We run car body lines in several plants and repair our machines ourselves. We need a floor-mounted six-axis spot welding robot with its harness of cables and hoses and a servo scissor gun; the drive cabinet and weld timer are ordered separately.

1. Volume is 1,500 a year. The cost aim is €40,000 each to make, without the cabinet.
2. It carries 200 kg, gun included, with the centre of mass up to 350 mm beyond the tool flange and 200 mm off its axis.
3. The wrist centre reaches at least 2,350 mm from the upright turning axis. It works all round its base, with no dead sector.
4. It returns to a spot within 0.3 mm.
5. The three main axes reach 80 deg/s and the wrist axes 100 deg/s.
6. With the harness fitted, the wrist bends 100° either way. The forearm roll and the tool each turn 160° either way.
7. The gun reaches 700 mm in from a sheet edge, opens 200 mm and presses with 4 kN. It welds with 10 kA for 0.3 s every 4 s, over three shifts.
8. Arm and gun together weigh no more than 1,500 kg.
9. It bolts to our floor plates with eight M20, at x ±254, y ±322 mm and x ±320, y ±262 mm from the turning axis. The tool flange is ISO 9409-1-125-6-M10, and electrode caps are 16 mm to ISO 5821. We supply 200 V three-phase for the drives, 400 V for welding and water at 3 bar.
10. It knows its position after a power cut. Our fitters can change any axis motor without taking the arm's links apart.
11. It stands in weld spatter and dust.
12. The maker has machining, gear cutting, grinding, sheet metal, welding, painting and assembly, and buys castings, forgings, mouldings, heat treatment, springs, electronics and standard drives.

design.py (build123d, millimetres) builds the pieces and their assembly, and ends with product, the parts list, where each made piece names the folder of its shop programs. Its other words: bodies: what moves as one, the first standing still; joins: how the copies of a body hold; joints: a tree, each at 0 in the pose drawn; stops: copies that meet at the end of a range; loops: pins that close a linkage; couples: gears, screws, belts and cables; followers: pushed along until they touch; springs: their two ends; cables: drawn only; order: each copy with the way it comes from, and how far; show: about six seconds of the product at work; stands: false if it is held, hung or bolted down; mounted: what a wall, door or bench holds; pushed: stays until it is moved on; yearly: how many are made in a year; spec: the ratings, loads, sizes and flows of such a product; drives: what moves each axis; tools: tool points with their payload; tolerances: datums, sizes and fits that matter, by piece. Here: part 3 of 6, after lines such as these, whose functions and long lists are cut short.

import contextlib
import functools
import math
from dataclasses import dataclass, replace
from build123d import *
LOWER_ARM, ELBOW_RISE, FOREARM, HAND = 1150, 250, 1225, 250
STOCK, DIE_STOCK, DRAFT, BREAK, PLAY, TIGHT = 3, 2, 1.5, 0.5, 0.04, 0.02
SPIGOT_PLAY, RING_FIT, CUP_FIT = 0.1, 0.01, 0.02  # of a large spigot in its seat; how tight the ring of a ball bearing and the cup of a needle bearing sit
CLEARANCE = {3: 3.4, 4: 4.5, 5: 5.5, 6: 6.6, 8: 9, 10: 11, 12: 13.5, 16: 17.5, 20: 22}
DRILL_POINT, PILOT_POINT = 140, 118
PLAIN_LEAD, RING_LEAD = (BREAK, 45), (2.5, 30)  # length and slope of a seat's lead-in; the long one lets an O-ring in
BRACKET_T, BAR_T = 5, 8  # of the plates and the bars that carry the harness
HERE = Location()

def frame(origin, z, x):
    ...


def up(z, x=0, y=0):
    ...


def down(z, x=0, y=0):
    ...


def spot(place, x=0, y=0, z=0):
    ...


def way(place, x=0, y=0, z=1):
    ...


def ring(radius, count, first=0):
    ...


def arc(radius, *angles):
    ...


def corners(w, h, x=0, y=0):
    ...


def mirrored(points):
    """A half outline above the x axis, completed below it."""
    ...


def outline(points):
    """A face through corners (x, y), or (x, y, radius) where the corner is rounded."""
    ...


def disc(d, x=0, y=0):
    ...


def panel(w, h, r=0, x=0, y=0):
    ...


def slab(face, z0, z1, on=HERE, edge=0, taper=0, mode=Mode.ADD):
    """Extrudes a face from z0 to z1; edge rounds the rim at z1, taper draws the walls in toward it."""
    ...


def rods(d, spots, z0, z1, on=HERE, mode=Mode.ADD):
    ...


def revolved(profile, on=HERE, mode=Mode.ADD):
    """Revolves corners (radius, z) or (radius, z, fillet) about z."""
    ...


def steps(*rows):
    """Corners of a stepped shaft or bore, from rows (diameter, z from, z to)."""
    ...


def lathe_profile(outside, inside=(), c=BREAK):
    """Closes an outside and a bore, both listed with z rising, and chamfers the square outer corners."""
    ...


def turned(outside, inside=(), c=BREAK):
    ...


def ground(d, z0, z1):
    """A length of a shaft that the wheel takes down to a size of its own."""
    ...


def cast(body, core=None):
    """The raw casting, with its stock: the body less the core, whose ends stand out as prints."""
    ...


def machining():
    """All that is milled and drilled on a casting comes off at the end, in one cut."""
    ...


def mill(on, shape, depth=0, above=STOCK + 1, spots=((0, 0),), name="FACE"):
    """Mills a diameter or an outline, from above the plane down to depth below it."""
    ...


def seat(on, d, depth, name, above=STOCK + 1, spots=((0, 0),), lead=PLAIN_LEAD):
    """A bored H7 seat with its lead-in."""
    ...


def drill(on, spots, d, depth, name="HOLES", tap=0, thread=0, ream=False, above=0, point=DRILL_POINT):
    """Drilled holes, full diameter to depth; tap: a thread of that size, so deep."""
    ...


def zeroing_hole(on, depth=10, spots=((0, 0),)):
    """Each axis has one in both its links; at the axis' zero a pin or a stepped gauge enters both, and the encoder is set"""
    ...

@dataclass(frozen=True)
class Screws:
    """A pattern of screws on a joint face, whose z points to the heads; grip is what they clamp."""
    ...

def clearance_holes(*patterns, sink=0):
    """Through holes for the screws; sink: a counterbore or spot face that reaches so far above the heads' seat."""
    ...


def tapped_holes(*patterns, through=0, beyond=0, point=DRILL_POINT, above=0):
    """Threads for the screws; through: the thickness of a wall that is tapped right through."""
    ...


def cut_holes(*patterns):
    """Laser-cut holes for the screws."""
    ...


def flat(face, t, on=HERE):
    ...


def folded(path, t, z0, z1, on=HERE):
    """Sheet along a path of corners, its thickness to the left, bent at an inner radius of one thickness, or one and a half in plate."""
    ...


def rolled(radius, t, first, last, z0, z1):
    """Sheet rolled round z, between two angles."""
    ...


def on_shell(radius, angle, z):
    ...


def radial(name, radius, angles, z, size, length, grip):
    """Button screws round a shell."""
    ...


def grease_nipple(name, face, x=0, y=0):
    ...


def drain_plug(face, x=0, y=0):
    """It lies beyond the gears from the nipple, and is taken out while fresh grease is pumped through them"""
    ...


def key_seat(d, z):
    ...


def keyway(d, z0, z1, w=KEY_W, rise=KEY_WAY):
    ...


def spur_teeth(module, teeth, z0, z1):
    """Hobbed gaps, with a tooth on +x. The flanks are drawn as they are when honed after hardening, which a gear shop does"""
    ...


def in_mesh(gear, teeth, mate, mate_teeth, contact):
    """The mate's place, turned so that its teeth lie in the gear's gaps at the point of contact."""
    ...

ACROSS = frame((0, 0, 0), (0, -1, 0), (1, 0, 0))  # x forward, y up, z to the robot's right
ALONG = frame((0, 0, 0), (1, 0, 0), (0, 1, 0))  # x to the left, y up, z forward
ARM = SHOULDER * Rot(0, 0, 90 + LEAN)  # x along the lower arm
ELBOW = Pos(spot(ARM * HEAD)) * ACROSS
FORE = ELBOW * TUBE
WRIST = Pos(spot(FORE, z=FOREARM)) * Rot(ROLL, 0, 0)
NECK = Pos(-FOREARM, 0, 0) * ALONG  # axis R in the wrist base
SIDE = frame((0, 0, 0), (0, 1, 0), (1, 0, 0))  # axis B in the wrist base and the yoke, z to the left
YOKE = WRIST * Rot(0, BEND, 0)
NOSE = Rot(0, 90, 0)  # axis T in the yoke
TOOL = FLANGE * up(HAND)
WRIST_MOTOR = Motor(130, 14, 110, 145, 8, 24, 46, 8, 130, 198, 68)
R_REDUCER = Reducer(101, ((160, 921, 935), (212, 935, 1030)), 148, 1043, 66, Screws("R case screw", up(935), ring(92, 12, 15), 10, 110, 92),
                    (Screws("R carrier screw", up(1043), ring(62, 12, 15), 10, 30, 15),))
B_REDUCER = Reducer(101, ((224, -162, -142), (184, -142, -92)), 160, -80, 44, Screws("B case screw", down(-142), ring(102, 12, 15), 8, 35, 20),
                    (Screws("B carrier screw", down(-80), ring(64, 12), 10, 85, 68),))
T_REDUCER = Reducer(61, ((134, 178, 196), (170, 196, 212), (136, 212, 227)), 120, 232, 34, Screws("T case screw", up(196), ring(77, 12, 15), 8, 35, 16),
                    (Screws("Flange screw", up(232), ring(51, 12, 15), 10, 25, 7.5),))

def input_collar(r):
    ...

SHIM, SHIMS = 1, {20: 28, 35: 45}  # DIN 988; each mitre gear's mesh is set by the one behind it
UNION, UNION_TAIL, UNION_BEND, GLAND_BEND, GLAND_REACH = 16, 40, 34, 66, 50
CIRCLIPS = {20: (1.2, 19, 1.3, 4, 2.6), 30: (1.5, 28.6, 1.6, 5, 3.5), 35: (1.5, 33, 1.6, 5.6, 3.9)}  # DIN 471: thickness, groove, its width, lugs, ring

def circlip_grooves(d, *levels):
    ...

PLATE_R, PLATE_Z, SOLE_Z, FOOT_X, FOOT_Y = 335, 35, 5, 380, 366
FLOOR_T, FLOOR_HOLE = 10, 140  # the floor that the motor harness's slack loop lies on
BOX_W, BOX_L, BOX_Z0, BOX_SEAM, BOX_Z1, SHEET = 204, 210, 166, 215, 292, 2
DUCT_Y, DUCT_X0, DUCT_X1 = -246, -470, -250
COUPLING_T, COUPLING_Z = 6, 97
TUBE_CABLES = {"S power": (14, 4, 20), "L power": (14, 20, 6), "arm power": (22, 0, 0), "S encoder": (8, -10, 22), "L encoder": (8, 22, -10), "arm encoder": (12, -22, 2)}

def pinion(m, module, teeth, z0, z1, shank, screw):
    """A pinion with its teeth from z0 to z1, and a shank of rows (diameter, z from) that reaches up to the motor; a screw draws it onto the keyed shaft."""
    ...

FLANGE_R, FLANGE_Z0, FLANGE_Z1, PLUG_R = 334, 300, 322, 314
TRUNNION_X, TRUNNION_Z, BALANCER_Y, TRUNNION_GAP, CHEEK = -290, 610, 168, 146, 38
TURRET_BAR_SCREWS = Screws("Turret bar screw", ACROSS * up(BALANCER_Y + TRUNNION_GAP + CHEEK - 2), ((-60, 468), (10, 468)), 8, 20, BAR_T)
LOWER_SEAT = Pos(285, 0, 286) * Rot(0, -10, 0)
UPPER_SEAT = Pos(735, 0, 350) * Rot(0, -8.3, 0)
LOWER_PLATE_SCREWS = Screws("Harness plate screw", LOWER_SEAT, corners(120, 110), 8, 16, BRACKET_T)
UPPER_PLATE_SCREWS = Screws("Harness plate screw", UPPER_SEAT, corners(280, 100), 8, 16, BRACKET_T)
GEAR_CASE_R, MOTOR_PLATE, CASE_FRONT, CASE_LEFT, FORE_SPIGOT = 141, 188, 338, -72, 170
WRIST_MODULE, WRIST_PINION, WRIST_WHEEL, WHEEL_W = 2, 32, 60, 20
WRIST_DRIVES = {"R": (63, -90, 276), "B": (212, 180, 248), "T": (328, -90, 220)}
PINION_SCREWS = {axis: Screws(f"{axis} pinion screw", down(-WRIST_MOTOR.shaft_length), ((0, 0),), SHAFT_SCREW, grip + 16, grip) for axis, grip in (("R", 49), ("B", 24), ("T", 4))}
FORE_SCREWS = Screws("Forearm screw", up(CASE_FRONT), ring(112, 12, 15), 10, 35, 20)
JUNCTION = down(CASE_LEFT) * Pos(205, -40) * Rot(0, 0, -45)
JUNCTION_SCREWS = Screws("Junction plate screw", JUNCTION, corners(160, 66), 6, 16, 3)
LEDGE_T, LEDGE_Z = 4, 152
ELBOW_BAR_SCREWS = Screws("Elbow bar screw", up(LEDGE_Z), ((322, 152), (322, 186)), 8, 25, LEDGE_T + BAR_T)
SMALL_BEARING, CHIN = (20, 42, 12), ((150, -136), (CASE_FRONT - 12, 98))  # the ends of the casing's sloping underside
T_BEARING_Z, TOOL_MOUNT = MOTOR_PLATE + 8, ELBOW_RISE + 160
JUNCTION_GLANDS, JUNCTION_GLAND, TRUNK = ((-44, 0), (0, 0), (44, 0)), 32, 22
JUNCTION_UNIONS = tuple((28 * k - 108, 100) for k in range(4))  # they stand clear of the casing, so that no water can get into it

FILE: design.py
def make_junction_plate():
    with BuildPart() as p:
        flat(outline([(*p, 8) for p in ((-89, -42), (89, -42), (89, 42), (-6, 42), (-6, 118), (-126, 118), (-126, 80), (-89, 47))]), JUNCTION_SCREWS.grip, JUNCTION)
        for d, spots in ((JUNCTION_GLAND, JUNCTION_GLANDS), (UNION, JUNCTION_UNIONS)):
            rods(d + 0.5, spots, 0, JUNCTION_SCREWS.grip, JUNCTION, Mode.SUBTRACT)
        cut_holes(JUNCTION_SCREWS)
    return p.part


# ---------------------------------------------------------------- forearm and its three shafts, inside
FORE_FLANGE_R, FORE_R, BARREL_R = 146, 73, 106
BIG_BEARING, NECK_BEARING, YOKE_BEARING = (50, 80, 16), (35, 62, 14), (65, 85, 10)
B_NEEDLE, T_NEEDLE, FORE_SEAL = (35, 42, 16), (22, 28, 16), (55, 72, 8)
R_TUBE, B_TUBE, T_BAR = (57, 40), (36, 25), 23  # outside and bore
FORE_REAR = CASE_FRONT - 12
R_BEARINGS = (FORE_REAR, R_REDUCER.back - 2 - BIG_BEARING[2])
LARGE_MITRE, SMALL_MITRE = (3, 30, 14, 35, 52, 64), (2.5, 22, 11, 20, 32, 41)  # module, teeth, face, bore, hub, back
LONG_MITRE = (*LARGE_MITRE[:5], 90)
LARGE_KEY, LONG_KEY, SMALL_KEY, NECK_SEAT = 53, 76, 31.5, -120
R_ENDS, B_ENDS, T_ENDS = (274, 975), (243.5, FOREARM - 44), (T_BEARING_Z - 4.5, FOREARM - 21.5)
CLIP_LEVELS = {d: (WRIST_DRIVES[axis][2] - CIRCLIPS[d][0] - 0.1, WRIST_DRIVES[axis][2] + WHEEL_W + 0.1) for axis, d in (("B", 35), ("T", 20))}
NECK_CLIP, T_BEARING_CLIPS = FOREARM + NECK_SEAT - CIRCLIPS[35][0] - 0.05, (T_BEARING_Z - CIRCLIPS[20][0] - 0.05, T_BEARING_Z + SMALL_BEARING[2] + 0.05)
R_KEYS = (R_ENDS[0] + B_NEEDLE[2] + 16, R_ENDS[1] - 14)
RETAINER_SCREWS = Screws("Retainer screw", down(FORE_REAR), ring(51, 4, 45), 6, 16, 4)
R_WHEEL_SCREW = Screws("R wheel screw", on_shell(34, 180, WHEEL_W + 8), ((0, 0),), 6, 8, -1, "ISO4026")
DRUM_IN, DRUM_T, DRUM_Z1, DRUM_END_Z, DRUM_END_R = FORE_FLANGE_R, 2, 628, 690, 149
DRUM_SCREWS = radial("Drum screw", DRUM_IN, (0, 90, 180, 270), CASE_FRONT + 11, 6, 12, DRUM_T)
DRUM_END_SCREWS = radial("Drum end screw", DRUM_IN, (45, 135, 225, 315), DRUM_Z1 - 10, 6, 12, DRUM_T)
HOOD_SCREWS = radial("Drum hood screw", DRUM_END_R, (-75, 0, 75), DRUM_END_Z - 10, 6, 12, DRUM_T)
R_NIPPLE = grease_nipple("R grease nipple", on_shell(BARREL_R + 2, 180, R_REDUCER.back - 3))


def forearm_body():
    with BuildPart() as p:
        rear, flange, front = FORE_REAR - STOCK, CASE_FRONT + FORE_SCREWS.grip, R_REDUCER.mount + STOCK
        revolved([(0, rear - 3), (FORE_SPIGOT / 2 + STOCK, rear), (FORE_SPIGOT / 2 + STOCK, CASE_FRONT - STOCK - 3), (FORE_FLANGE_R + STOCK, CASE_FRONT - STOCK), (FORE_FLANGE_R + STOCK, flange + STOCK),
                  (88, flange + STOCK + 3, 8), (86, 520, 6), (FORE_R, 532, 6), (FORE_R, 818, 40), (BARREL_R, 893, 20), (BARREL_R, front), (0, front + 3)])
        slab(panel(34, 76, 5, -6), 0, -22, R_NIPPLE.face)
    return p.part


def forearm_core():
    with BuildPart() as p:
        revolved([(0, 267), (31, 270), (31, 356), (74, 372, 10), (74, 512, 10), (FORE_R - 10, 528, 10), (FORE_R - 10, 824, 30), (78, 862, 10), (31, 890), (31, 990), (0, 993)])
    return p.part


def make_forearm():
    with BuildPart() as p, machining():
        cast(forearm_body(), forearm_core())
        rear, front, flange = down(FORE_REAR), up(R_REDUCER.mount), CASE_FRONT + FORE_SCREWS.grip
        mill(rear, FORE_SPIGOT + 12, above=8, name="REAR END")
        mill(down(CASE_FRONT), disc(2 * FORE_FLANGE_R + 40) - disc(FORE_SPIGOT - SPIGOT_PLAY), above=17, name="FLANGE AND SPIGOT")
        mill(down(flange + 6), disc(2 * FORE_FLANGE_R + 50) - disc(2 * FORE_FLANGE_R - 0.2), above=26, name="DRUM SEAT")
        seat(rear, BIG_BEARING[1] - TIGHT, BIG_BEARING[2], "BEARING SEAT", 0)
        seat(down(FORE_REAR + BIG_BEARING[2]), FORE_SEAL[1], FORE_SEAL[2] + 1, "SEAL SEAT", 0)
        mill(front, 2 * BARREL_R + 16, above=9, name="REDUCER FACE")
        seat(front, R_REDUCER.spigot, R_REDUCER.mount - R_REDUCER.back + 2, "REDUCER SEAT", 0, lead=RING_LEAD)
        seat(up(R_REDUCER.back - 2), BIG_BEARING[1], BIG_BEARING[2] + 1, "BEARING SEAT", 0)  # this bearing floats, as the forearm grows more than the shaft
        mill(up(flange), disc(2 * FORE_FLANGE_R + 4) - disc(204), above=7, name="SCREW FACE")
        drill(down(CASE_FRONT), FORE_SCREWS.spots, CLEARANCE[FORE_SCREWS.size], FORE_SCREWS.grip + 1, "FOREARM SCREW HOLES")
        tapped_holes(R_REDUCER.case_screws, RETAINER_SCREWS, *DRUM_SCREWS)
        tapped_holes(R_NIPPLE, beyond=30, point=PILOT_POINT)
        zeroing_hole(R_NIPPLE.face, 8, ((-14, 28), (-14, -28)))
    return p.part


def make_bearing_retainer():
    with BuildPart() as p:
        flat(disc(120) - disc(BIG_BEARING[1] - 7), RETAINER_SCREWS.grip, RETAINER_SCREWS.face)
        cut_holes(RETAINER_SCREWS)
    return p.part

def make_r_shaft():
    with BuildPart() as p:
        (z0, z1), shoulder = R_ENDS, R_BEARINGS[0] + BIG_BEARING[2]
        track = shoulder + FORE_SEAL[2] + 6
        turned(steps((50 + TIGHT, z0, shoulder), (FORE_SEAL[0], shoulder, track), (R_TUBE[0], track, R_BEARINGS[1]), (50 + TIGHT, R_BEARINGS[1], z1)),
               steps((B_NEEDLE[1] - CUP_FIT, z0, z0 + B_NEEDLE[2]), (R_TUBE[1], z0 + B_NEEDLE[2], z1)), 0.2)
        for z in R_KEYS:
            key_seat(50, z)
    return p.part


def make_b_shaft():
    with BuildPart() as p:
        (z0, z1), track, cup = B_ENDS, R_ENDS[0] + B_NEEDLE[2] + 6, B_ENDS[1] - T_NEEDLE[2]
        turned(steps((35 + TIGHT, z0, track), (B_TUBE[0], track, NECK_CLIP - 6), (35 + TIGHT, NECK_CLIP - 6, z1)), steps((B_TUBE[1], z0, cup), (T_NEEDLE[1] - CUP_FIT, cup, z1)))
        ground(B_NEEDLE[0] - RING_FIT, R_ENDS[0] - 2, track)
        ground(35 - PLAY, cup - 2, z1)  # the gear mustn't squeeze the needle bearing
        circlip_grooves(35, *CLIP_LEVELS[35], NECK_CLIP)
        key_seat(35, WRIST_DRIVES["B"][2] + WHEEL_W / 2)
        key_seat(35, FOREARM - LONG_KEY)
    return p.part


def make_t_shaft():
    with BuildPart() as p:
        (z0, z1), track, shoulder = T_ENDS, B_ENDS[1] - T_NEEDLE[2] - 4, FOREARM - SMALL_MITRE[5] - SHIM
        turned(steps((20 + TIGHT, z0, z0 + 56), (T_BAR, z0 + 56, track), (T_NEEDLE[0] - RING_FIT, track, shoulder), (20 + TIGHT, shoulder, z1)), c=0.35)
        ground(20 - RING_FIT, z0, T_BEARING_CLIPS[1] + 4)
        circlip_grooves(20, *CLIP_LEVELS[20], *T_BEARING_CLIPS)
        key_seat(20, WRIST_DRIVES["T"][2] + WHEEL_W / 2)
        key_seat(20, FOREARM - SMALL_KEY)
    return p.part


def wheel(module, teeth, bore, width, hub=()):
    """hub: its corners (radius, z)."""
    length = hub[-1][1] if hub else width
    turned([*steps((module * (teeth + 2), 0, width)), *hub], steps((bore, 0, length)))
    keyway(bore, 0, length)
    spur_teeth(module, teeth, 0, width)


def make_r_wheel():
    with BuildPart() as p:
        length = R_BEARINGS[0] - WRIST_DRIVES["R"][2]  # its hub holds the rear bearing against the shaft's shoulder
        wheel(WRIST_MODULE, WRIST_WHEEL, 50, WHEEL_W, [*steps((68, WHEEL_W, length - 4)), (30, length)])
        tapped_holes(R_WHEEL_SCREW)
    return p.part


def make_b_wheel():
    with BuildPart() as p:
        wheel(WRIST_MODULE, WRIST_WHEEL, 35, WHEEL_W)
    return p.part


def make_t_wheel():
    with BuildPart() as p:
        wheel(WRIST_MODULE, WRIST_WHEEL, 20, WHEEL_W)
    return p.part


def make_wrist_pinion(axis):
    with BuildPart() as p:
        z = MOTOR_PLATE - WRIST_DRIVES[axis][2]
        pinion(WRIST_MOTOR, WRIST_MODULE, WRIST_PINION, z - WHEEL_W - 1 - 6 * (axis == "T"), z + 1, [(40, z + 1)], PINION_SCREWS[axis])
    return p.part


def make_r_input():
    with BuildPart() as p:
        z0, z1 = R_REDUCER.back + 4, R_REDUCER.face - 10
        revolved(lathe_profile(steps((R_REDUCER.hub, z0, z1)), steps((50.06, z0, R_ENDS[1] + 1), (42, R_ENDS[1] + 1, z1))))
        keyway(50, z0, R_ENDS[1] + 1)
        input_collar(R_REDUCER)
    return p.part


DRUM_WINDOW = frame((0, -DRUM_IN, 470), (0, -1, 0), (0, 0, 1))


def drum_window(more=0):
    window = panel(110 + 2 * more, 80 + 2 * more, 20 + more).outer_wire()
    return DRUM_WINDOW * Solid.make_loft([up(z) * scale(window, (1, 1 + z / DRUM_IN, 1), mode=Mode.PRIVATE).wire() for z in (-20, 10)], ruled=True)


def make_window_trim():
    """Keeps the window's cut edge off the harness"""
    with BuildPart() as sheet:
        revolved(list(corners(DRUM_T, 200, DRUM_IN + DRUM_T / 2, spot(DRUM_WINDOW)[2])))
        add(drum_window(), mode=Mode.SUBTRACT)
    with BuildPart() as p:
        revolved(list(corners(DRUM_T + 4, 200, DRUM_IN + DRUM_T / 2, spot(DRUM_WINDOW)[2])))
        add(drum_window(7), mode=Mode.INTERSECT)
        add([drum_window(-2), sheet.part], mode=Mode.SUBTRACT)
    return p.part


def make_drum():
    """The weld harness's leads lie in it as a loop, whose fold rolls round the forearm as axis R turns."""
    with BuildPart() as p:
        rolled(DRUM_IN, DRUM_T, 20, 379.9, CASE_FRONT + 1, DRUM_Z1)
        add(drum_window(), mode=Mode.SUBTRACT)
        cut_holes(*DRUM_SCREWS, *DRUM_END_SCREWS)
    return p.part


def make_drum_band():
    with BuildPart() as p:
        rolled(DRUM_IN + DRUM_T, DRUM_T, 20, 379.9, 540, 552)
    return p.part


def drum_end_body():
    with BuildPart() as p:
        rear, front, mouth = DRUM_Z1 - 20 - DIE_STOCK, DRUM_END_Z + DIE_STOCK, BARREL_R + 16
        revolved([(DRUM_IN - 10, rear), (DRUM_END_R - 0.8, rear), (DRUM_END_R, front), (mouth, front), (mouth + 0.5, DRUM_END_Z - 16, 3), (DRUM_IN - 12, DRUM_END_Z - 18, 5)])
    return p.part


def make_drum_end():
    with BuildPart() as p:
        cast(drum_end_body())
        mill(down(DRUM_Z1 - 20), 2 * DRUM_END_R, name="REAR END")
        mill(down(DRUM_Z1), disc(2 * DRUM_END_R + 2) - disc(2 * DRUM_IN - 0.2), above=21, name="DRUM SEAT")
        mill(up(DRUM_END_Z), 2 * DRUM_END_R + 2, name="FRONT")
        tapped_holes(*DRUM_END_SCREWS, through=12)
        tapped_holes(*HOOD_SCREWS)
    return p.part


def make_drum_hood():
    with BuildPart() as p:
        rolled(DRUM_END_R, DRUM_T, -98, 98, DRUM_END_Z - 20, 778)
        cut_holes(*HOOD_SCREWS)
    return p.part


# ---------------------------------------------------------------- wrist, inside
QUILL_D, QUILL_FIT, QUILL_FLANGE, QUILL_Y1, BOSS_Y, LAY_X = 68, 0.05, 72, 100, 80, 128
QUILL_Y0 = SMALL_MITRE[5] + SHIM
NECK_COLLAR = (72, 3)
SIDE_MODULE, SIDE_TEETH, SIDE_Y0, SIDE_Y1 = 2, 64, 104, 120
ARM_Y0, ARM_Y1, RING_R, RING_Y0, RING_Y1, BRIDGE_X = 84, 124, 125, -104, -178, 150
LAY = Pos(LAY_X, 0, 0) * SIDE
# the bridge from the ring round to the gear case: x, y, how far its section is turned, width, thickness, corner
BRIDGE_ROWS = [(84, -134, 6, 150, 56, 16), (128, -126, 1.6, 146, 50, 16), (160, -84, 0.4, 146, 46, 16), (170, -20, 0, 156, 42, 16), (168, 44, 0, 150, 42, 16), (162, 100, 0, 124, 46, 16)]
BEND_COVER_SCREWS = Screws("Bend cover screw", SIDE * down(RING_Y1), ring(118.5, 6, 20), 6, 20, 8)
GEAR_COVER_SCREWS = Screws("Gear cover screw", SIDE * up(ARM_Y1), (*arc(76, 100, 180, 260), *((LAY_X + x, y) for x, y in arc(76, -75, 75))), 6, 20, 8)
COVER_H = 14
GUIDE = SIDE * up(ARM_Y1 + COVER_H, 88, 112) * Rot(0, 0, 20)  # on the gear cover, under the conduit, which runs along x
GUIDE_SCREWS = Screws("Guide box screw", GUIDE, corners(30, 34, 0, -95), 6, 16, BRACKET_T)
B_NIPPLE, B_DRAIN = grease_nipple("B grease nipple", SIDE * down(RING_Y1 - 36)), drain_plug(SIDE * on_shell(RING_R, 130, RING_Y1 + 10))
ISO_CIRCLE, ISO_PILOT, ISO_DEPTH, ISO_PIN, FLANGE_D = 125, 80, 8, 10, 160  # ISO 9409-1-125-6-M10
# T's grease passes the side gears, the second quill's open bearings, the mitre pair and the reducer, and leaves through the flange
T_NIPPLE, T_DRAIN = grease_nipple("T grease nipple", SIDE * up(ARM_Y1 + COVER_H), 0, -24), drain_plug(up(HAND - ISO_DEPTH))
# B's passes the reducer and both mitre pairs of the wrist base, and leaves here. The hole lies on the shafts' axis, for the ram that presses their gears home
WRIST_PLUG = Screws("Wrist plug", ALONG * up(66), ((0, 0),), 16, 12, 0, "slotted plug")
GUIDE_BAR_SCREWS = Screws("Guide bar screw", SIDE * up(51), ((-120, 0), (-100, 0)), 8, 20, BAR_T)
R_BOSS, B_BOSS, CARRIER_SEAT, B_ZERO = 79, 86, 3, 240
ADAPTER_SCREWS = Screws("Adapter screw", HERE, ring(ISO_CIRCLE / 2, 6, 30), 10, 40, 25)
# each gear of the wrist's trains is turned to mesh with the one before it
B_PINION = FORE * down(FOREARM)
B_WHEEL = in_mesh(B_PINION, LARGE_MITRE[1], WRIST * SIDE * down(0), LARGE_MITRE[1], spot(WRIST, -45, -45))
T_CROSS = in_mesh(B_PINION, SMALL_MITRE[1], WRIST * SIDE, SMALL_MITRE[1], spot(WRIST, -27.5, 27.5))
T_LAY = in_mesh(T_CROSS, SIDE_TEETH, YOKE * LAY, SIDE_TEETH, spot(YOKE, LAY_X / 2))
T_WHEEL = in_mesh(T_LAY, SMALL_MITRE[1], YOKE * NOSE * up(LAY_X), SMALL_MITRE[1], spot(YOKE, LAY_X + 27.5, 27.5))


def wrist_base_body():
    with BuildPart() as p:
        rear = R_REDUCER.face - FOREARM
        lip, side_lip = rear - CARRIER_SEAT - STOCK, B_REDUCER.face - CARRIER_SEAT - STOCK
        revolved([(0, lip - 2), (R_BOSS, lip), (R_BOSS, rear + 17, 2), (50, rear + 19, 6), (44, -112, 40), (44, -86, 20), (58, -62, 15), (58, -10), (0, -10)], ALONG)
        revolved([(0, side_lip - 2), (B_BOSS, side_lip), (B_BOSS, -60, 5), (64, -46, 8), (64, 58, 14), (46, 64, 4), (44, BOSS_Y + STOCK), (0, BOSS_Y + STOCK + 1)], SIDE)
        revolved([(0, -12), (21, -12), (19, 0), (0, 0)], WRIST_PLUG.face)
        slab(panel(48, 48, 6, -113), -22, STOCK, GUIDE_BAR_SCREWS.face, taper=4)
    return p.part


def wrist_base_core():
    with BuildPart() as p:
        revolved([(0, -217), (28, -215), (28, -66), (50, -54, 4), (50, -20), (0, -20)], ALONG)
        revolved([(0, -118), (53, -115), (53, 50.5, 2), (QUILL_D / 2 - STOCK, 50.5), (QUILL_D / 2 - STOCK, 115), (0, 117)], SIDE)
    return p.part


def make_wrist_base():
    with BuildPart() as p, machining():
        cast(wrist_base_body(), wrist_base_core())
        rear, side = NECK * down(R_REDUCER.face), SIDE * down(B_REDUCER.face)
        for face, boss, r in ((rear, R_BOSS, R_REDUCER), (side, B_BOSS, B_REDUCER)):
            mill(face * up(CARRIER_SEAT), 2 * boss + 8, above=6, name="RIM")
            seat(face * up(CARRIER_SEAT), r.carrier - SPIGOT_PLAY + PLAY, CARRIER_SEAT, "CARRIER SEAT", 0)
        seat(rear, NECK_BEARING[1] - RING_FIT, FOREARM + NECK_SEAT + NECK_BEARING[2] - R_REDUCER.face, "BEARING SEAT", 0)
        mill(rear, *NECK_COLLAR, 0, name="SPACER RECESS")
        s = R_REDUCER.carrier_screws[0].on(NECK)
        mill(s.face * up(s.grip), disc(2 * R_BOSS + 2) - disc(106), above=5, name="BACK FACE")
        drill(rear, s.spots, CLEARANCE[s.size], s.grip + 1, "CARRIER SCREW HOLES")
        tapped_holes(B_REDUCER.carrier_screws[0].on(SIDE))
        mill(SIDE * up(BOSS_Y), 100, name="QUILL FACE")
        seat(SIDE * up(BOSS_Y), QUILL_D, 31, "QUILL SEAT", 0)
        mill(GUIDE_BAR_SCREWS.face, panel(52, 64, 11, -113), name="GUIDE BAR FACE")
        tapped_holes(GUIDE_BAR_SCREWS)
        tapped_holes(WRIST_PLUG, through=15)
        zeroing_hole(NECK * on_shell(R_BOSS, 180, R_REDUCER.face + 7), 8)
        zeroing_hole(SIDE * on_shell(B_BOSS, B_ZERO, -72))
    return p.part


def gear_case_outline(r):
    return outline([(-r, -r, r - 0.5), (LAY_X + r, -r, r - 0.5), (LAY_X + r, r, r - 0.5), (-r, r, r - 0.5)])


def yoke_body():
    with BuildPart() as p:
        revolved([(0, RING_Y1 - STOCK), (RING_R, RING_Y1 - STOCK), (RING_R, RING_Y0, 8), (0, RING_Y0)], SIDE)
        slab(gear_case_outline(83), ARM_Y1 + STOCK, ARM_Y0, SIDE, edge=5)
        add(Solid.make_loft([(frame((x, y, 0), (tilt, 1, 0), (0, 0, 1)) * panel(w, t, r)).outer_wire() for x, y, tilt, w, t, r in BRIDGE_ROWS]))
        revolved([(0, 88), (40, 88, 6), (62, BRIDGE_X - 4, 6), (86, 168, 6), (86, T_REDUCER.mount + STOCK), (0, T_REDUCER.mount + STOCK)], NOSE)
        rods(86, [(0, 0)], 0, ARM_Y0 + 2, LAY)
        slab(panel(26, 36, 3, 184, -60), 70, 98, edge=3)  # low enough to pass the R reducer when B is folded right back
        slab(panel(24, 24, 3, -RING_R - 2), -140, -116, SIDE * Rot(0, 0, B_ZERO - 180))
        slab(outline([(-110, -3), (-139, -3, 2), (-137, 35, 3), (-110, 35)]), RING_Y1 + 6, RING_Y1 + 26, SIDE)
    return p.part


def yoke_core():
    with BuildPart() as p:
        bore, flange = B_REDUCER.case[1][0] / 2 - STOCK, B_REDUCER.spigot / 2 - 2
        revolved([(0, -210), (flange, -210), (flange, B_REDUCER.mount - STOCK), (bore, B_REDUCER.mount - STOCK), (bore, -80), (0, -80)], SIDE)
        slab(gear_case_outline(69), QUILL_Y1, 150, SIDE)
        rods(QUILL_FLANGE + 6, [(0, 0)], 60, 110, SIDE)
        rods(QUILL_D - 2 * STOCK, [(0, 0)], 0, 110, LAY)
        pocket = T_REDUCER.spigot / 2 - STOCK
        revolved([(0, 96), (33, 96, 4), (37, 120), (37, T_REDUCER.back + 1), (pocket, T_REDUCER.back + 1), (pocket, 230), (0, 230)], NOSE)
    return p.part


def make_yoke():
    with BuildPart() as p, machining():
        cast(yoke_body(), yoke_core())
        right, left, front = SIDE * down(RING_Y1), SIDE * up(ARM_Y1), NOSE * up(T_REDUCER.mount)
        mill(right, 2 * RING_R + 8, name="COVER FACE")
        mill(right, B_REDUCER.spigot + 0.6, B_REDUCER.mount - RING_Y1, 0, name="REDUCER POCKET")
        seat(SIDE * down(B_REDUCER.mount), B_REDUCER.case[1][0], RING_Y0 - B_REDUCER.mount + 1, "REDUCER SEAT", 0, lead=RING_LEAD)
        mill(left, gear_case_outline(88), name="COVER FACE")
        seat(SIDE * up(QUILL_Y1), YOKE_BEARING[1] - RING_FIT, YOKE_BEARING[2], "BEARING SEAT", 0)
        mill(LAY * up(QUILL_Y1), QUILL_FLANGE + 1, QUILL_Y1 - BOSS_Y, 0, name="QUILL POCKET")
        seat(LAY * up(BOSS_Y), QUILL_D, 66, "QUILL SEAT", 0)
        mill(front, 176, above=18, name="REDUCER FACE")
        seat(front, T_REDUCER.spigot, T_REDUCER.mount - T_REDUCER.back + 2, "REDUCER SEAT", 0, lead=RING_LEAD)
        tapped_holes(T_REDUCER.case_screws.on(NOSE), BEND_COVER_SCREWS, GEAR_COVER_SCREWS)
        tapped_holes(B_REDUCER.case_screws.on(SIDE), beyond=22)
        tapped_holes(B_DRAIN, beyond=5)
        zeroing_hole(SIDE * on_shell(RING_R + 14, B_ZERO, -128))
        zeroing_hole(NOSE * on_shell(86, 180, T_REDUCER.mount - 10))
        drill(SIDE * down(ARM_Y0), arc(75, 120, 155, 205, 240), 6.6, ARM_Y1 - ARM_Y0 + STOCK + 1, "FIXTURE")
    return p.part


def bend_cover_body():
    with BuildPart() as p:
        revolved([(RING_R, -DIE_STOCK), (RING_R - 0.3, 8, 1), (92, 8, 3), (88, 20, 10), (76, 32, 10), (15, 32, 2), (13, 36, 2), (0, 36), (0, 24), (72, 24, 6), (80, 16, 6), (82, -DIE_STOCK)])
    return p.part


def make_bend_cover():
    with BuildPart() as p:
        cast(bend_cover_body())
        mill(down(0), 2 * RING_R + 4, name="JOINT FACE")
        clearance_holes(BEND_COVER_SCREWS.within(SIDE * down(RING_Y1)))
        tapped_holes(B_NIPPLE.within(SIDE * down(RING_Y1)), through=12)
    return p.part


def gear_cover_body():
    """A shallow dish on a rim; it stays solid under the conduit's guide."""
    with BuildPart() as p:
        joint = SIDE * up(ARM_Y1)
        slab(gear_case_outline(83), -DIE_STOCK, GEAR_COVER_SCREWS.grip, joint, taper=DRAFT, edge=1)
        slab(gear_case_outline(69), GEAR_COVER_SCREWS.grip - 1, COVER_H, joint, taper=12, edge=3)
        slab(outline(mirrored([(-60, 60, 59), (82, 60, 10)])), -DIE_STOCK, 5, joint, taper=8, edge=3, mode=Mode.SUBTRACT)
    return p.part


def make_gear_cover():
    with BuildPart() as p:
        cast(gear_cover_body())
        mill(SIDE * down(ARM_Y1), gear_case_outline(88), name="JOINT FACE")
        clearance_holes(GEAR_COVER_SCREWS)
        tapped_holes(GUIDE_SCREWS, T_NIPPLE, through=COVER_H)
    return p.part


def make_quill():
    """Carries a cross shaft on two bearings; it is pressed in up to its flange."""
    with BuildPart() as p:
        d, w = SMALL_BEARING[1] - RING_FIT, SMALL_BEARING[2]
        land = QUILL_Y1 - YOKE_BEARING[2]
        turned(steps((QUILL_D + QUILL_FIT, QUILL_Y0, BOSS_Y), (QUILL_FLANGE, BOSS_Y, land), (YOKE_BEARING[0] + RING_FIT, land, QUILL_Y1)),
               steps((d, QUILL_Y0, QUILL_Y0 + w), (d - 4, QUILL_Y0 + w, QUILL_Y1 - w), (d, QUILL_Y1 - w, QUILL_Y1)))
    return p.part


def make_neck_spacer():
    """Takes the thrust of the B shaft's mitre gear from the neck bearing to the R reducer's carrier."""
    with BuildPart() as p:
        (d, t), z0, z1 = NECK_COLLAR, R_REDUCER.face, FOREARM + NECK_SEAT - 0.1
        turned(steps((d - 0.2, z0, z0 + t - 0.1), (NECK_BEARING[1] - 0.2, z0 + t - 0.1, z1)), steps((54, z0, z1)))
    return p.part


def make_gear_spacer():
    """Backs the B shaft's mitre gear, and sets its mesh."""
    with BuildPart() as p:
        z0, z1 = FOREARM + NECK_SEAT + NECK_BEARING[2], FOREARM - LONG_MITRE[5]
        turned(steps((42, z0, z1)), steps((NECK_BEARING[0] + 0.2, z0, z1)))
    return p.part


SIDE_KEY, CROSS_CLIP = SIDE_Y1 - 10, SIDE_Y1 + 0.1


def make_cross_shaft():
    with BuildPart() as p:
        a, b = QUILL_Y0 + SMALL_BEARING[2], QUILL_Y1 - SMALL_BEARING[2]
        turned(steps((20 + TIGHT, 21.5, a), (25, a, b), (20 + TIGHT, b, SIDE_Y1 + 3.5)))
        circlip_grooves(20, CROSS_CLIP)
        key_seat(20, SMALL_KEY)
        key_seat(20, SIDE_KEY)
    return p.part


def make_side_gear():
    with BuildPart() as p:
        wheel(SIDE_MODULE, SIDE_TEETH, 20, SIDE_Y1 - SIDE_Y0, steps((27, SIDE_Y1 - SIDE_Y0, SIDE_Y1 - QUILL_Y1)))
    return p.part


def make_tool_flange():
    with BuildPart() as p:
        face = T_REDUCER.face
        rim, floor = face - CARRIER_SEAT, HAND - ISO_DEPTH
        turned(steps((FLANGE_D, rim, HAND)), steps((T_REDUCER.carrier - SPIGOT_PLAY + PLAY, rim, face), (0, face, floor), (ISO_PILOT, floor, HAND)), 1)
        tapped_holes(T_DRAIN, through=floor - face)
        zeroing_hole(on_shell(FLANGE_D / 2, 180, (rim + HAND) / 2), 9)
        clearance_holes(*T_REDUCER.carrier_screws, sink=HAND - face - T_REDUCER.carrier_screws[0].grip)
        tapped_holes(ADAPTER_SCREWS.on(up(HAND)), through=21)
        drill(up(HAND), arc(ISO_CIRCLE / 2, 0), ISO_PIN, 12, "DOWEL HOLE", ream=True)
    return p.part


# ---------------------------------------------------------------- harness clamps and their brackets
WELD_BUNDLE, MOTOR_BUNDLE, CONDUIT, STAND_H, CLAMP_FOOT = 76, 58, 52, 84, 5


def clamp_height(d):
    return d / 2 + 12


def clamp_screws(d, on):
    """A clamp's foot lies on z = 0, and the bundle runs along x."""
    return Screws("Clamp screw", on, ((0, d / 2 + 19), (0, -d / 2 - 19)), 5, 10, CLAMP_FOOT)


def make_clamp(d):
    with BuildPart() as p:
        h, w, along = clamp_height(d), d * 0.55, ALONG
        slab(disc(d + 16, 0, h), -w / 2, w / 2, along)
        for z in (-w / 3, w / 3):
            slab(disc(d + 19, 0, h), z - 1.5, z + 1.5, along)
        slab(panel(w, d + 56, 4), 0, CLAMP_FOOT)
        slab(panel(w, d / 2), 0, 14)
        slab(panel(d / 4 + 12, 8, 0, d / 2 + 12, h + d / 5), -w / 2, w / 2, along)
        slab(disc(d + 12, 0, h), -w, w, along, mode=Mode.SUBTRACT)
        cut_holes(clamp_screws(d, HERE))
    return p.part


def make_clamp_liner(d):
    with BuildPart() as p:
        revolved(lathe_profile(steps((d + 12.1, -d * 0.42, d * 0.42)), steps((d, -d * 0.42, d * 0.42)), 1), up(clamp_height(d)) * ALONG)
    return p.part


def make_loop_liner():
    """A split insert with a hole for each cable, so that the clamp keeps each from turning."""
    with BuildPart() as p:
        revolved(lathe_profile(steps((MOTOR_BUNDLE + 12.1, -LOOP_GRIP, 0)), c=1))
        for size, x, y in TUBE_CABLES.values():
            rods(size, [(x, y)], -LOOP_GRIP, 0, mode=Mode.SUBTRACT)
    return p.part


def slack_loop():
    """Frames along the motor harness from the loop clamp round the base's chamber to the cable tube's foot, each turned into the next without twist."""
    stations = [(spot(LOOP_CLAMP, LOOP_GRIP / 2, 0, clamp_height(MOTOR_BUNDLE)), way(LOOP_CLAMP, 1, 0, 0)),
                *((at, way(Rot(0, 0, heading) * Rot(0, -climb, 0), 1, 0, 0)) for at, heading, climb in LOOP_WAY)]
    frames, across = [], Vector(1, 0, 0)
    for at, onward in reversed(stations):
        across = (across - Vector(onward) * across.dot(Vector(onward))).normalized()
        frames.insert(0, frame(at, onward, across))
    return frames


# the motor harness's hold in the base, and the way of the loop that takes the twist of axis S, as place, heading and climb
LOOP_CLAMP, LOOP_GRIP = Pos(-120, 42, SOLE_Z + FLOOR_T) * Rot(0, 0, 30), 48
LOOP_WAY = (((50, 142, 47), 7, -3), ((164, 88, 45), -56, 0), ((183, -46, 45), -104, 0), ((115, -150, 45), -140, 0), ((23, -176, 45), 168, 0),
            ((-37, -133, 47), 121, 4), ((-49, -62, 64), 77, 22), ((-31, -24, 90), 53, 42), ((-9, -3, 132), 40, 67))
LOOP = slack_loop()
FAN_OUT = Pos(-250, 0, 60) * ALONG * Rot(0, 0, -70)  # behind it the cables part for their sockets
STANDS = [LOWER_SEAT * up(BRACKET_T, -28), UPPER_SEAT * up(BRACKET_T, 100)]
STAND_SCREWS = Screws("Stand screw", HERE, ((0, 90), (0, -90)), 5, 10, BRACKET_T)
TURRET_CLAMP = Pos(152, -BALANCER_Y - TRUNNION_GAP - CHEEK - 28, 468) * Rot(90, 0, 0)
ELBOW_CLAMP = Pos(122, 134, 412) * Rot(0, 0, 42)
GUIDE_CLAMP = GUIDE * up(BRACKET_T) * Rot(0, 0, 180)
GUIDE_BOX, GUIDE_BOX_Y = (200, 100, 60), -35  # a length of rectangular tube
GUIDE_PLATE_SCREWS = Screws("Guide plate screw", GUIDE * up(GUIDE_BOX[1]), corners(30, 110, 0, GUIDE_BOX_Y), 5, 10, 4)
GUN_CLAMP = frame((136, -145, 85), (0, -1, 0), (-1, 0, 0))
EAR_SCREWS = Screws("Conduit bar screw", down(BAR_T), arc(126, 0, 30), 8, 20, BAR_T)
GUIDE_BEND = Pos(-320, 124) * Rot(0, 0, 20)  # from here the guide bar follows the barrel's cone inward
NECK_CLAMP = GUIDE_BEND * Pos(-66, BAR_T) * Rot(-90, 0, 0)
CHAIN_R = 262
CHAIN_CLAMPS = [frame((-310, DUCT_Y + SHEET + COUPLING_T, COUPLING_Z), (0, 1, 0), (1, 0, 0)), Rot(0, 0, -125) * down(FLANGE_Z0, CHAIN_R) * Rot(0, 0, 90)]
CLAMPS = {  # body, frame of the body, place of the foot, diameter of the bundle
    "Weld clamp": [("turret", HERE, TURRET_CLAMP, WELD_BUNDLE), *(("lower arm", ARM, s * up(STAND_H), WELD_BUNDLE) for s in STANDS), ("upper arm", ELBOW, ELBOW_CLAMP, WELD_BUNDLE)],
    "Motor clamp": [("lower arm", ARM, LOWER_SEAT * up(BRACKET_T, 28), MOTOR_BUNDLE), ("lower arm", ARM, UPPER_SEAT * up(BRACKET_T, 40), MOTOR_BUNDLE)],
    "Loop clamp": [("base", HERE, LOOP_CLAMP, MOTOR_BUNDLE)],
    "Conduit clamp": [("yoke", YOKE, GUIDE_CLAMP, CONDUIT), ("hand", TOOL, GUN_CLAMP, CONDUIT), ("wrist", WRIST, NECK_CLAMP, CONDUIT),
                      ("base", HERE, CHAIN_CLAMPS[0], CONDUIT), ("turret", HERE, CHAIN_CLAMPS[1], CONDUIT)]}


def make_harness_plate(k):
    with BuildPart() as p:
        screws = (LOWER_PLATE_SCREWS, UPPER_PLATE_SCREWS)[k]
        flat(panel(2 * screws.spots[0][0] + 28, 204, 8), BRACKET_T, screws.face)
        cut_holes(screws)
        tapped_holes(STAND_SCREWS.on(STANDS[k]), clamp_screws(MOTOR_BUNDLE, CLAMPS["Motor clamp"][k][2]), through=BRACKET_T)
    return p.part


def make_clamp_stand():
    """Bridges the motor harness and carries the weld harness."""
    with BuildPart() as p:
        top = STAND_H - BRACKET_T
        folded(mirror_path([(-102, 0), (-66, 0), (-66, top)]), BRACKET_T, -22, 22, ALONG)
        cut_holes(STAND_SCREWS)
        tapped_holes(clamp_screws(WELD_BUNDLE, up(STAND_H)), through=BRACKET_T)
    return p.part


def mirror_path(half):
    return [*half, *((-x, y) for x, y in reversed(half))]


def make_turret_bar():
    with BuildPart() as p:
        y0, y1 = spot(TURRET_BAR_SCREWS.face)[1], spot(TURRET_CLAMP)[1] + BAR_T
        folded([(180, y1), (105, y1), (50, y0), (-80, y0)], BAR_T, 398, 538)
        stem = [(-80, 21), (126, 21, 8), (126, 69, 8), (178, 69, 8)]
        slab(outline(mirrored(stem)), 300, 400, ACROSS * Pos(0, spot(TURRET_CLAMP)[2]), mode=Mode.INTERSECT)
        cut_holes(TURRET_BAR_SCREWS)
        tapped_holes(clamp_screws(WELD_BUNDLE, TURRET_CLAMP), through=BAR_T)
    return p.part


def make_elbow_bar():
    """Reaches from the gear case out over the lower arm's head."""
    with BuildPart() as p:
        z0, z1 = LEDGE_Z + LEDGE_T, spot(ELBOW_CLAMP)[2] - BAR_T
        folded([(50, z1), (212, z1), (282, z0), (338, z0)], BAR_T, -240, -60, ACROSS)
        slab(outline([(340, 204), (86, 204, 6), (58, 177, 6), (156, 68, 6), (180, 90, 6), (180, 134, 12), (340, 134)]), 100, 500, mode=Mode.INTERSECT)
        cut_holes(ELBOW_BAR_SCREWS)
        tapped_holes(clamp_screws(WELD_BUNDLE, ELBOW_CLAMP), through=BAR_T)
    return p.part


def make_elbow_ledge():
    """A level ledge over the harness and a sloping apron under it keep it in place where it dives under the drum."""
    with BuildPart() as p:
        top, apron = 230, 74
        folded([(apron - 24, LEDGE_Z - 24), (apron, LEDGE_Z), (top, LEDGE_Z), (top, LEDGE_Z + 62)], LEDGE_T, 250, 460, ALONG)
        slab(outline([(256, 240), (256, 206, 6), (284, 206, 8), (284, 134, 6), (332, 134, 8), (332, 0), (448, 0), (448, apron + 22, 6), (362, apron + 22, 12), (362, 170, 20), (346, 196, 20), (346, 240)]), 100, 300, mode=Mode.INTERSECT)
        cut_holes(ELBOW_BAR_SCREWS)
    return p.part

def make_guide_bar():
    """Turns with the wrist base. It reaches back over the R reducer, holds the conduit's start, and leads the loop in the drum round"""
    with BuildPart() as p:
        (x, y, _), foot = spot(GUIDE_BEND), spot(GUIDE_BAR_SCREWS.face)[1]
        folded([tuple(spot(GUIDE_BEND, -86)[:2]), (x, y), (-154, y), (-154, foot), (-88, foot)], BAR_T, -57, 57)
        slab(outline(mirrored([(300, 25), (-38, 25, 8), (-38, 57, 8), (-100, 57)])), -200, 200, GUIDE_BEND * ACROSS, mode=Mode.INTERSECT)
        cut_holes(GUIDE_BAR_SCREWS)
        tapped_holes(clamp_screws(CONDUIT, NECK_CLAMP), through=BAR_T)
    return p.part


def make_guide_box():
    """Stands on the gear cover; the conduit runs through it."""
    with BuildPart() as p:
        w, h, length = GUIDE_BOX
        slab(panel(w, h, 2 * BRACKET_T, GUIDE_BOX_Y, h / 2) - panel(w - 2 * BRACKET_T, h - 2 * BRACKET_T, BRACKET_T, GUIDE_BOX_Y, h / 2), -length / 2, length / 2, ALONG)
        drill(down(0), [(x, -y) for x, y in GUIDE_SCREWS.spots], CLEARANCE[GUIDE_SCREWS.size], BRACKET_T + 1, "FOOT HOLES")
        tapped_holes(clamp_screws(CONDUIT, down(0)), GUIDE_PLATE_SCREWS.within(GUIDE), through=BRACKET_T)
    return p.part


def make_guide_plate():
    """Keeps the conduit's slack beside the wrist as axis B bends; its tail is bent out, and leads the conduit in."""
    with BuildPart() as p:
        h, t = GUIDE_BOX[1], GUIDE_PLATE_SCREWS.grip
        bend = Pos(-172, GUIDE_BOX_Y, h) * Rot(0, 10, 0)
        folded([tuple(spot(bend, -110)[::2]), tuple(spot(bend)[::2]), (44, h)], t, -100, 130, ACROSS)
        slab(panel(400, 144, 6, -160, GUIDE_BOX_Y), 0, 200, mode=Mode.INTERSECT)
        slab(outline([(300, 80), (10, 80), (-100, 36, 14), (-4, -80), (300, -80)]), -50, 100, bend, mode=Mode.INTERSECT)
        cut_holes(GUIDE_PLATE_SCREWS.within(GUIDE))
    return p.part


def make_conduit_bar():
    """An ear on the adapter's disc, which holds the conduit's end."""
    with BuildPart() as p:
        x, y, z = spot(GUN_CLAMP)
        folded([(y, z + 58), (y, 0), (30, 0)], BAR_T, 80, 180, ALONG)
        slab(outline([(x - 32, 22, 10), (x + 12, 22, 20), (x + 32, -60, 40), (x + 32, -200), (x - 32, -200), (x - 32, -100, 20), (x - 48, -66, 12), (x - 32, -20, 30)]), -10, 200, mode=Mode.INTERSECT)
        cut_holes(EAR_SCREWS)
        tapped_holes(clamp_screws(CONDUIT, GUN_CLAMP), through=BAR_T)
    return p.part


# ---------------------------------------------------------------- welding gun: z leaves the flange, x runs to the electrodes
DISC_R, DISC_H, SPOOL_R, SPOOL_BORE, SPOOL_FLANGE_R, SPOOL_FLANGE, SPOOL_CIRCLE = 140, 34, 92, 150, 118, 14, 106
SPOOL_SPIGOT, INSULATOR_SPIGOT, SPIGOT_H, INSULATOR_T, SPOOL_DOWEL, SPOOL_DOWEL_AT = 166, 156, 4, 6, 10, (SPOOL_CIRCLE, 0)  # they fix the electrodes' place
ADAPTER_H, BEAM_W, BEAM_H, BRACKET_FOOT, GUN_REAR = 145, 100, 82, 22, -378
BEAM_WALL, WEB_PITCH = 12, 76
SPOOL_TOP = ADAPTER_H - INSULATOR_T
SPOOL_MIDDLE = (DISC_H + SPOOL_TOP) / 2
GUN_Z, GUN_PLATE, ARM_T, FIXED_T, LEVER_T, CLAMP_PLATE_T, COLLAR_GAP = 360, 20, 50, 44, 15, 8, 3
GUN_PIVOT, GUN_EYE, GUN_TRUNNION, WELD_POINT, OPENING = (190, 90), (-65, 196), (-65, -100), (1070, 0), 7
GUN_PIN, GUN_BUSH, HOLDER_L, CAP_L, HOLDER_D, HOLDER_SHANK, SHANK_L = 30, 38, 70, 20, 32, 20, 28
CAP_MOUTH, CAP_DEPTH, CAP_TAPER = 12, 9.5, 10  # ISO 5821, 16 x 20
WATER_TUBE, TUBE_SPAN, PORT_LEVELS = 6, (12.5, 68), (72, 52)  # inlet and return, from the cap's tip
FIXED_TIP = frame((*WELD_POINT, GUN_Z), (0, 1, 0), (1, 0, 0))  # z from the cap's tip into the arm
JAW = Pos(GUN_PIVOT) * Rot(0, 0, -OPENING) * Pos(-GUN_PIVOT[0], -GUN_PIVOT[1])
MOVING_TIP = JAW * FIXED_TIP * Rot(180, 0, 0)
ARM_Z0, ARM_Z1, FIXED_Z0, FIXED_Z1 = GUN_Z - ARM_T / 2, GUN_Z + ARM_T / 2, GUN_Z - FIXED_T / 2, GUN_Z + FIXED_T / 2
LEVER_HALF = ARM_T / 2 + LEVER_T
BODY_HALF = LEVER_HALF + COLLAR_GAP + GUN_PLATE
BODY_Z0, BODY_Z1 = GUN_Z - BODY_HALF, GUN_Z + BODY_HALF
WASHERS = {10: (10.5, 20, 2), 16: (17, 30, 3)}  # ISO 7089
THRUST_WASHER, SLEEVE_D, SLEEVE_COLLAR = (GUN_PIN + 0.2, GUN_BUSH + 12, COLLAR_GAP - 0.1), 13, 3
SPOOL_SCREWS = Screws("Spool screw", up(DISC_H), ring(SPOOL_CIRCLE, 12, 15), 10, 30, SPOOL_FLANGE)
BRACKET_SCREWS = Screws("Bracket screw", down(ADAPTER_H), SPOOL_SCREWS.spots, 10, 45, INSULATOR_T + SPOOL_FLANGE + SLEEVE_COLLAR + WASHERS[10][2])
# The bracket holds the gun at both ends: the transformer by the upright, and the body by its nose. The two joints lie across each other, so that neither strains the other.
BEAM_END = frame((GUN_REAR, 0, ADAPTER_H + BEAM_H / 2), (-1, 0, 0), (0, 1, 0))
UPRIGHT_SCREWS = Screws("Upright screw", BEAM_END, corners(56, 44), 10, 45, GUN_PLATE)
NOSE_BLOCK, NOSE_AT = (30, 80), (263, 62)
NOSE_SCREWS = Screws("Nose screw", up(BODY_Z0, *NOSE_AT), ((0, 22), (0, -22)), 12, 150, 2 * BODY_HALF)
TRANSFORMER_L, TRANSFORMER_H, TRANSFORMER_Y0, TRANSFORMER_Y1, FRAME_H = 150, 180, -60, 140, 240
TRANSFORMER_X, BODY_REAR = GUN_REAR + GUN_PLATE + TRANSFORMER_L / 2, GUN_REAR + 2 * GUN_PLATE + TRANSFORMER_L
REAR_FRAME, FRONT_FRAME = (Pos(x, 0, GUN_Z) * ALONG for x in (GUN_REAR, BODY_REAR - GUN_PLATE))
TRANSFORMER_SCREWS = Screws("Transformer screw", REAR_FRAME * down(GUN_PLATE), corners(72, 84), 10, 55, 2 * GUN_PLATE)
TIE_BOLTS = Screws("Tie bolt", REAR_FRAME * up(GUN_PLATE), corners(150, FRAME_H - 32, 40), 10, 190, TRANSFORMER_L + GUN_PLATE)
CHEEK_SCREWS = Screws("Cheek screw", FRONT_FRAME * down(GUN_PLATE), tuple((y, j * (BODY_HALF - GUN_PLATE / 2)) for j in (1, -1) for y in (-25, 40, 105)), 10, 35, 9)
WELD_PLUG_SCREWS = Screws("Weld plug screw", frame((GUN_REAR - GUN_PLATE, 0, GUN_Z + 10), (-1, 0, 0), (0, 1, 0)), ((-44, -64), (44, -64)), 8, 20, 8)
PLUG_BARREL, PLUG_RING = up(42) * Rot(90, 0, 0), (62, 76, 70)
LEVER_EDGE, LEVER_BLOCK, LEVER_BLOCK_AT = -200, (100, 60), (62, -104)
LEVER_BOLTS = Screws("Lever bolt", up(GUN_Z - LEVER_HALF - CLAMP_PLATE_T - WASHERS[16][2]), ((168, -95), (168, -160), (250, -122), (250, -168)), 16, 130,
                     2 * (LEVER_HALF + CLAMP_PLATE_T + WASHERS[16][2]), "ISO4017")
LEVER_DOWEL, LEVER_DOWELS = 16, ((200, -40), (208, -172))  # they carry the electrodes' moment from the levers into the arm
BLOCK_SCREWS = [Screws("Lever block screw", face, ((-30, -4 * j), (0, -14 * j)), 8, 35, LEVER_T) for face, j in ((down(ARM_Z0, *LEVER_BLOCK_AT), -1), (up(ARM_Z1, *LEVER_BLOCK_AT), 1))]
ARM_KEY = (100, 14, 8)
ARM_KEY_SCREWS = Screws("Arm key screw", down(ARM_Z0, 228, LEVER_EDGE - ARM_KEY[1] / 2), ((-28, 0), (28, 0)), 6, 20, ARM_KEY[2], "ISO7380")
# the stay holds the fixed arm against the body; turning it on its two rod ends sets the fixed electrode's height
STAY_ENDS, ROD_END, STAY_D = ((-152, 148), (190, 262)), (12, 32, 16, 54), 44  # DIN ISO 12240-4 K: bore and thread, head, width of the ball, length
STAY_WASHER = (13, 30, 6)  # DIN 7349
STAY_Z = BODY_Z1 + STAY_WASHER[2]
STAY = frame((*STAY_ENDS[0], STAY_Z + ROD_END[2] / 2), Vector(STAY_ENDS[1]) - Vector(STAY_ENDS[0]), (0, 0, 1))
STAY_L, STAY_NECK, JAM_NUT = math.dist(*STAY_ENDS), 32, 6
ROD_ENDS = (STAY, STAY * down(STAY_L))
STAY_SCREWS = [Screws(f"{end} stay screw", up(z), (at,), ROD_END[0], length, STAY_Z + ROD_END[2] - z) for end, z, at, length in (("Rear", BODY_Z1, STAY_ENDS[0], 40), ("Front", FIXED_Z1, STAY_ENDS[1], 90))]
# they lead the water through the arms in brass, from the hoses to the tubes
FIXED_UNIONS, MOVING_UNIONS = (Screws("Arm union", down(z, *at) * Rot(0, 0, turn), ((0, 0), second), 12, 14, 0, "reducing elbow") for z, at, turn, second in (
    (FIXED_Z0, (318, 348), 200, (-28, -22)), (ARM_Z0, (272, -256), 150, (-35, -20))))
TRANSFORMER_NIPPLES = [Screws("Transformer nipple", up(GUN_Z + TRANSFORMER_H / 2, TRANSFORMER_X, -5), ((-30, 0), (30, 0)), 12, 10, 0, "hose nipple"),
                       Screws("Hose elbow", frame((TRANSFORMER_X, TRANSFORMER_Y1, GUN_Z - 14), (0, 1, 0), (0, 0, 1)), ((0, -40), (0, 30)), 12, 10, 0, "hose elbow")]
ACTUATOR = frame((*GUN_TRUNNION, GUN_Z), (0, 1, 0), (1, 0, 0))  # z along its rod
ACTUATOR_REACH, ACTUATOR_ROD, ACTUATOR_D, ACTUATOR_END = GUN_EYE[1] - GUN_TRUNNION[1], 32, 128, -190
ACTUATOR_ELBOWS = Screws("Hose elbow", ACTUATOR * frame((-ACTUATOR_D / 2 - 2, 0, -72), (-1, 0, 0), (0, 0, -1)), ((0, -36), (0, 36)), 12, 10, 0, "hose elbow")
ACTUATOR_PORTS = [replace(ACTUATOR_ELBOWS, face=place * Rot(0, 0, turn), spots=((0, 0),)) for place, turn in zip(ACTUATOR_ELBOWS.places, (-90, 90))]  # of its cooling jacket
END_CAP_SCREWS = Screws("End cap screw", ACTUATOR * down(ACTUATOR_END), ring(ACTUATOR_D / 2 - 7, 4, 20), 5, 12, 4, "ISO7380")
ACTUATOR_PLUGS = [frame((x, -ACTUATOR_D / 2 - 2, -164), (0, -1, 0), (1, 0, 0)) for x in (26, -26)]  # of the motor and the encoder
PLUG_ELBOW, PLUG_L = up(20) * Rot(0, 45, 0), 44
# The secondary's five joints: the bus bar on one pole and on the fixed arm, the shunt bar on the other pole, and the strap on that bar and on the moving arm.
# Each has two screws on disc springs, and a shim of copper-clad aluminium lies between copper and an arm.
BUS_T, BUS_W, PALM, LUG_T, LUG_REACH, STRAP_D, CONTACT_SHIM, DISC_SPRING, ARM_PAD = 16, 50, (44, 76), 12, 66, 40, 1, (13, 29, 3), 256
POLE_FACES = [frame((TRANSFORMER_X, TRANSFORMER_Y1 + 10, GUN_Z - 60), (0, 1, 0), (0, 0, 1)), up(GUN_Z + FRAME_H / 2 + 6, TRANSFORMER_X, 72) * Rot(0, 0, 90)]
STRAP_SCREWS = [Screws("Strap screw", place, ((0, 20), (0, -20)), 12, 40, t + DISC_SPRING[2]) for place, t in (
    (POLE_FACES[0], BUS_T), (POLE_FACES[1], BUS_T), (frame((76, ARM_PAD, GUN_Z), (0, 1, 0), (0, 0, 1)), BUS_T + CONTACT_SHIM),
    (up(spot(POLE_FACES[1])[2] + BUS_T, -40, 10) * Rot(0, 0, -75), LUG_T), (up(ARM_Z1, 215, -240) * Rot(0, 0, 180), LUG_T + CONTACT_SHIM))]
LUGS, SHIMMED = (STRAP_SCREWS[3].face, STRAP_SCREWS[4].face * up(CONTACT_SHIM)), STRAP_SCREWS[2::2]
HOLDERS = (FIXED_TIP * Rot(0, 0, -90), MOVING_TIP * Rot(0, 0, 90))  # their ports lie toward +z
HOLDER_PORTS = Screws("Water fitting", on_shell(HOLDER_D / 2 - 2, 0, 0), tuple((z, 0) for z in PORT_LEVELS), 6, 5, 0, "push-in fitting")
FIXED_PORTS, MOVING_PORTS = (HOLDER_PORTS.on(holder) for holder in HOLDERS)
HOLDER_SCREWS = [Screws("Holder screw", holder * on_shell(t / 2, 0, CAP_L + HOLDER_L + SHANK_L / 2), ((0, 0),), 10, 10, 10 + HOLDER_SHANK / 2 - t / 2, "ISO4026") for holder, t in zip(HOLDERS, (FIXED_T, ARM_T))]
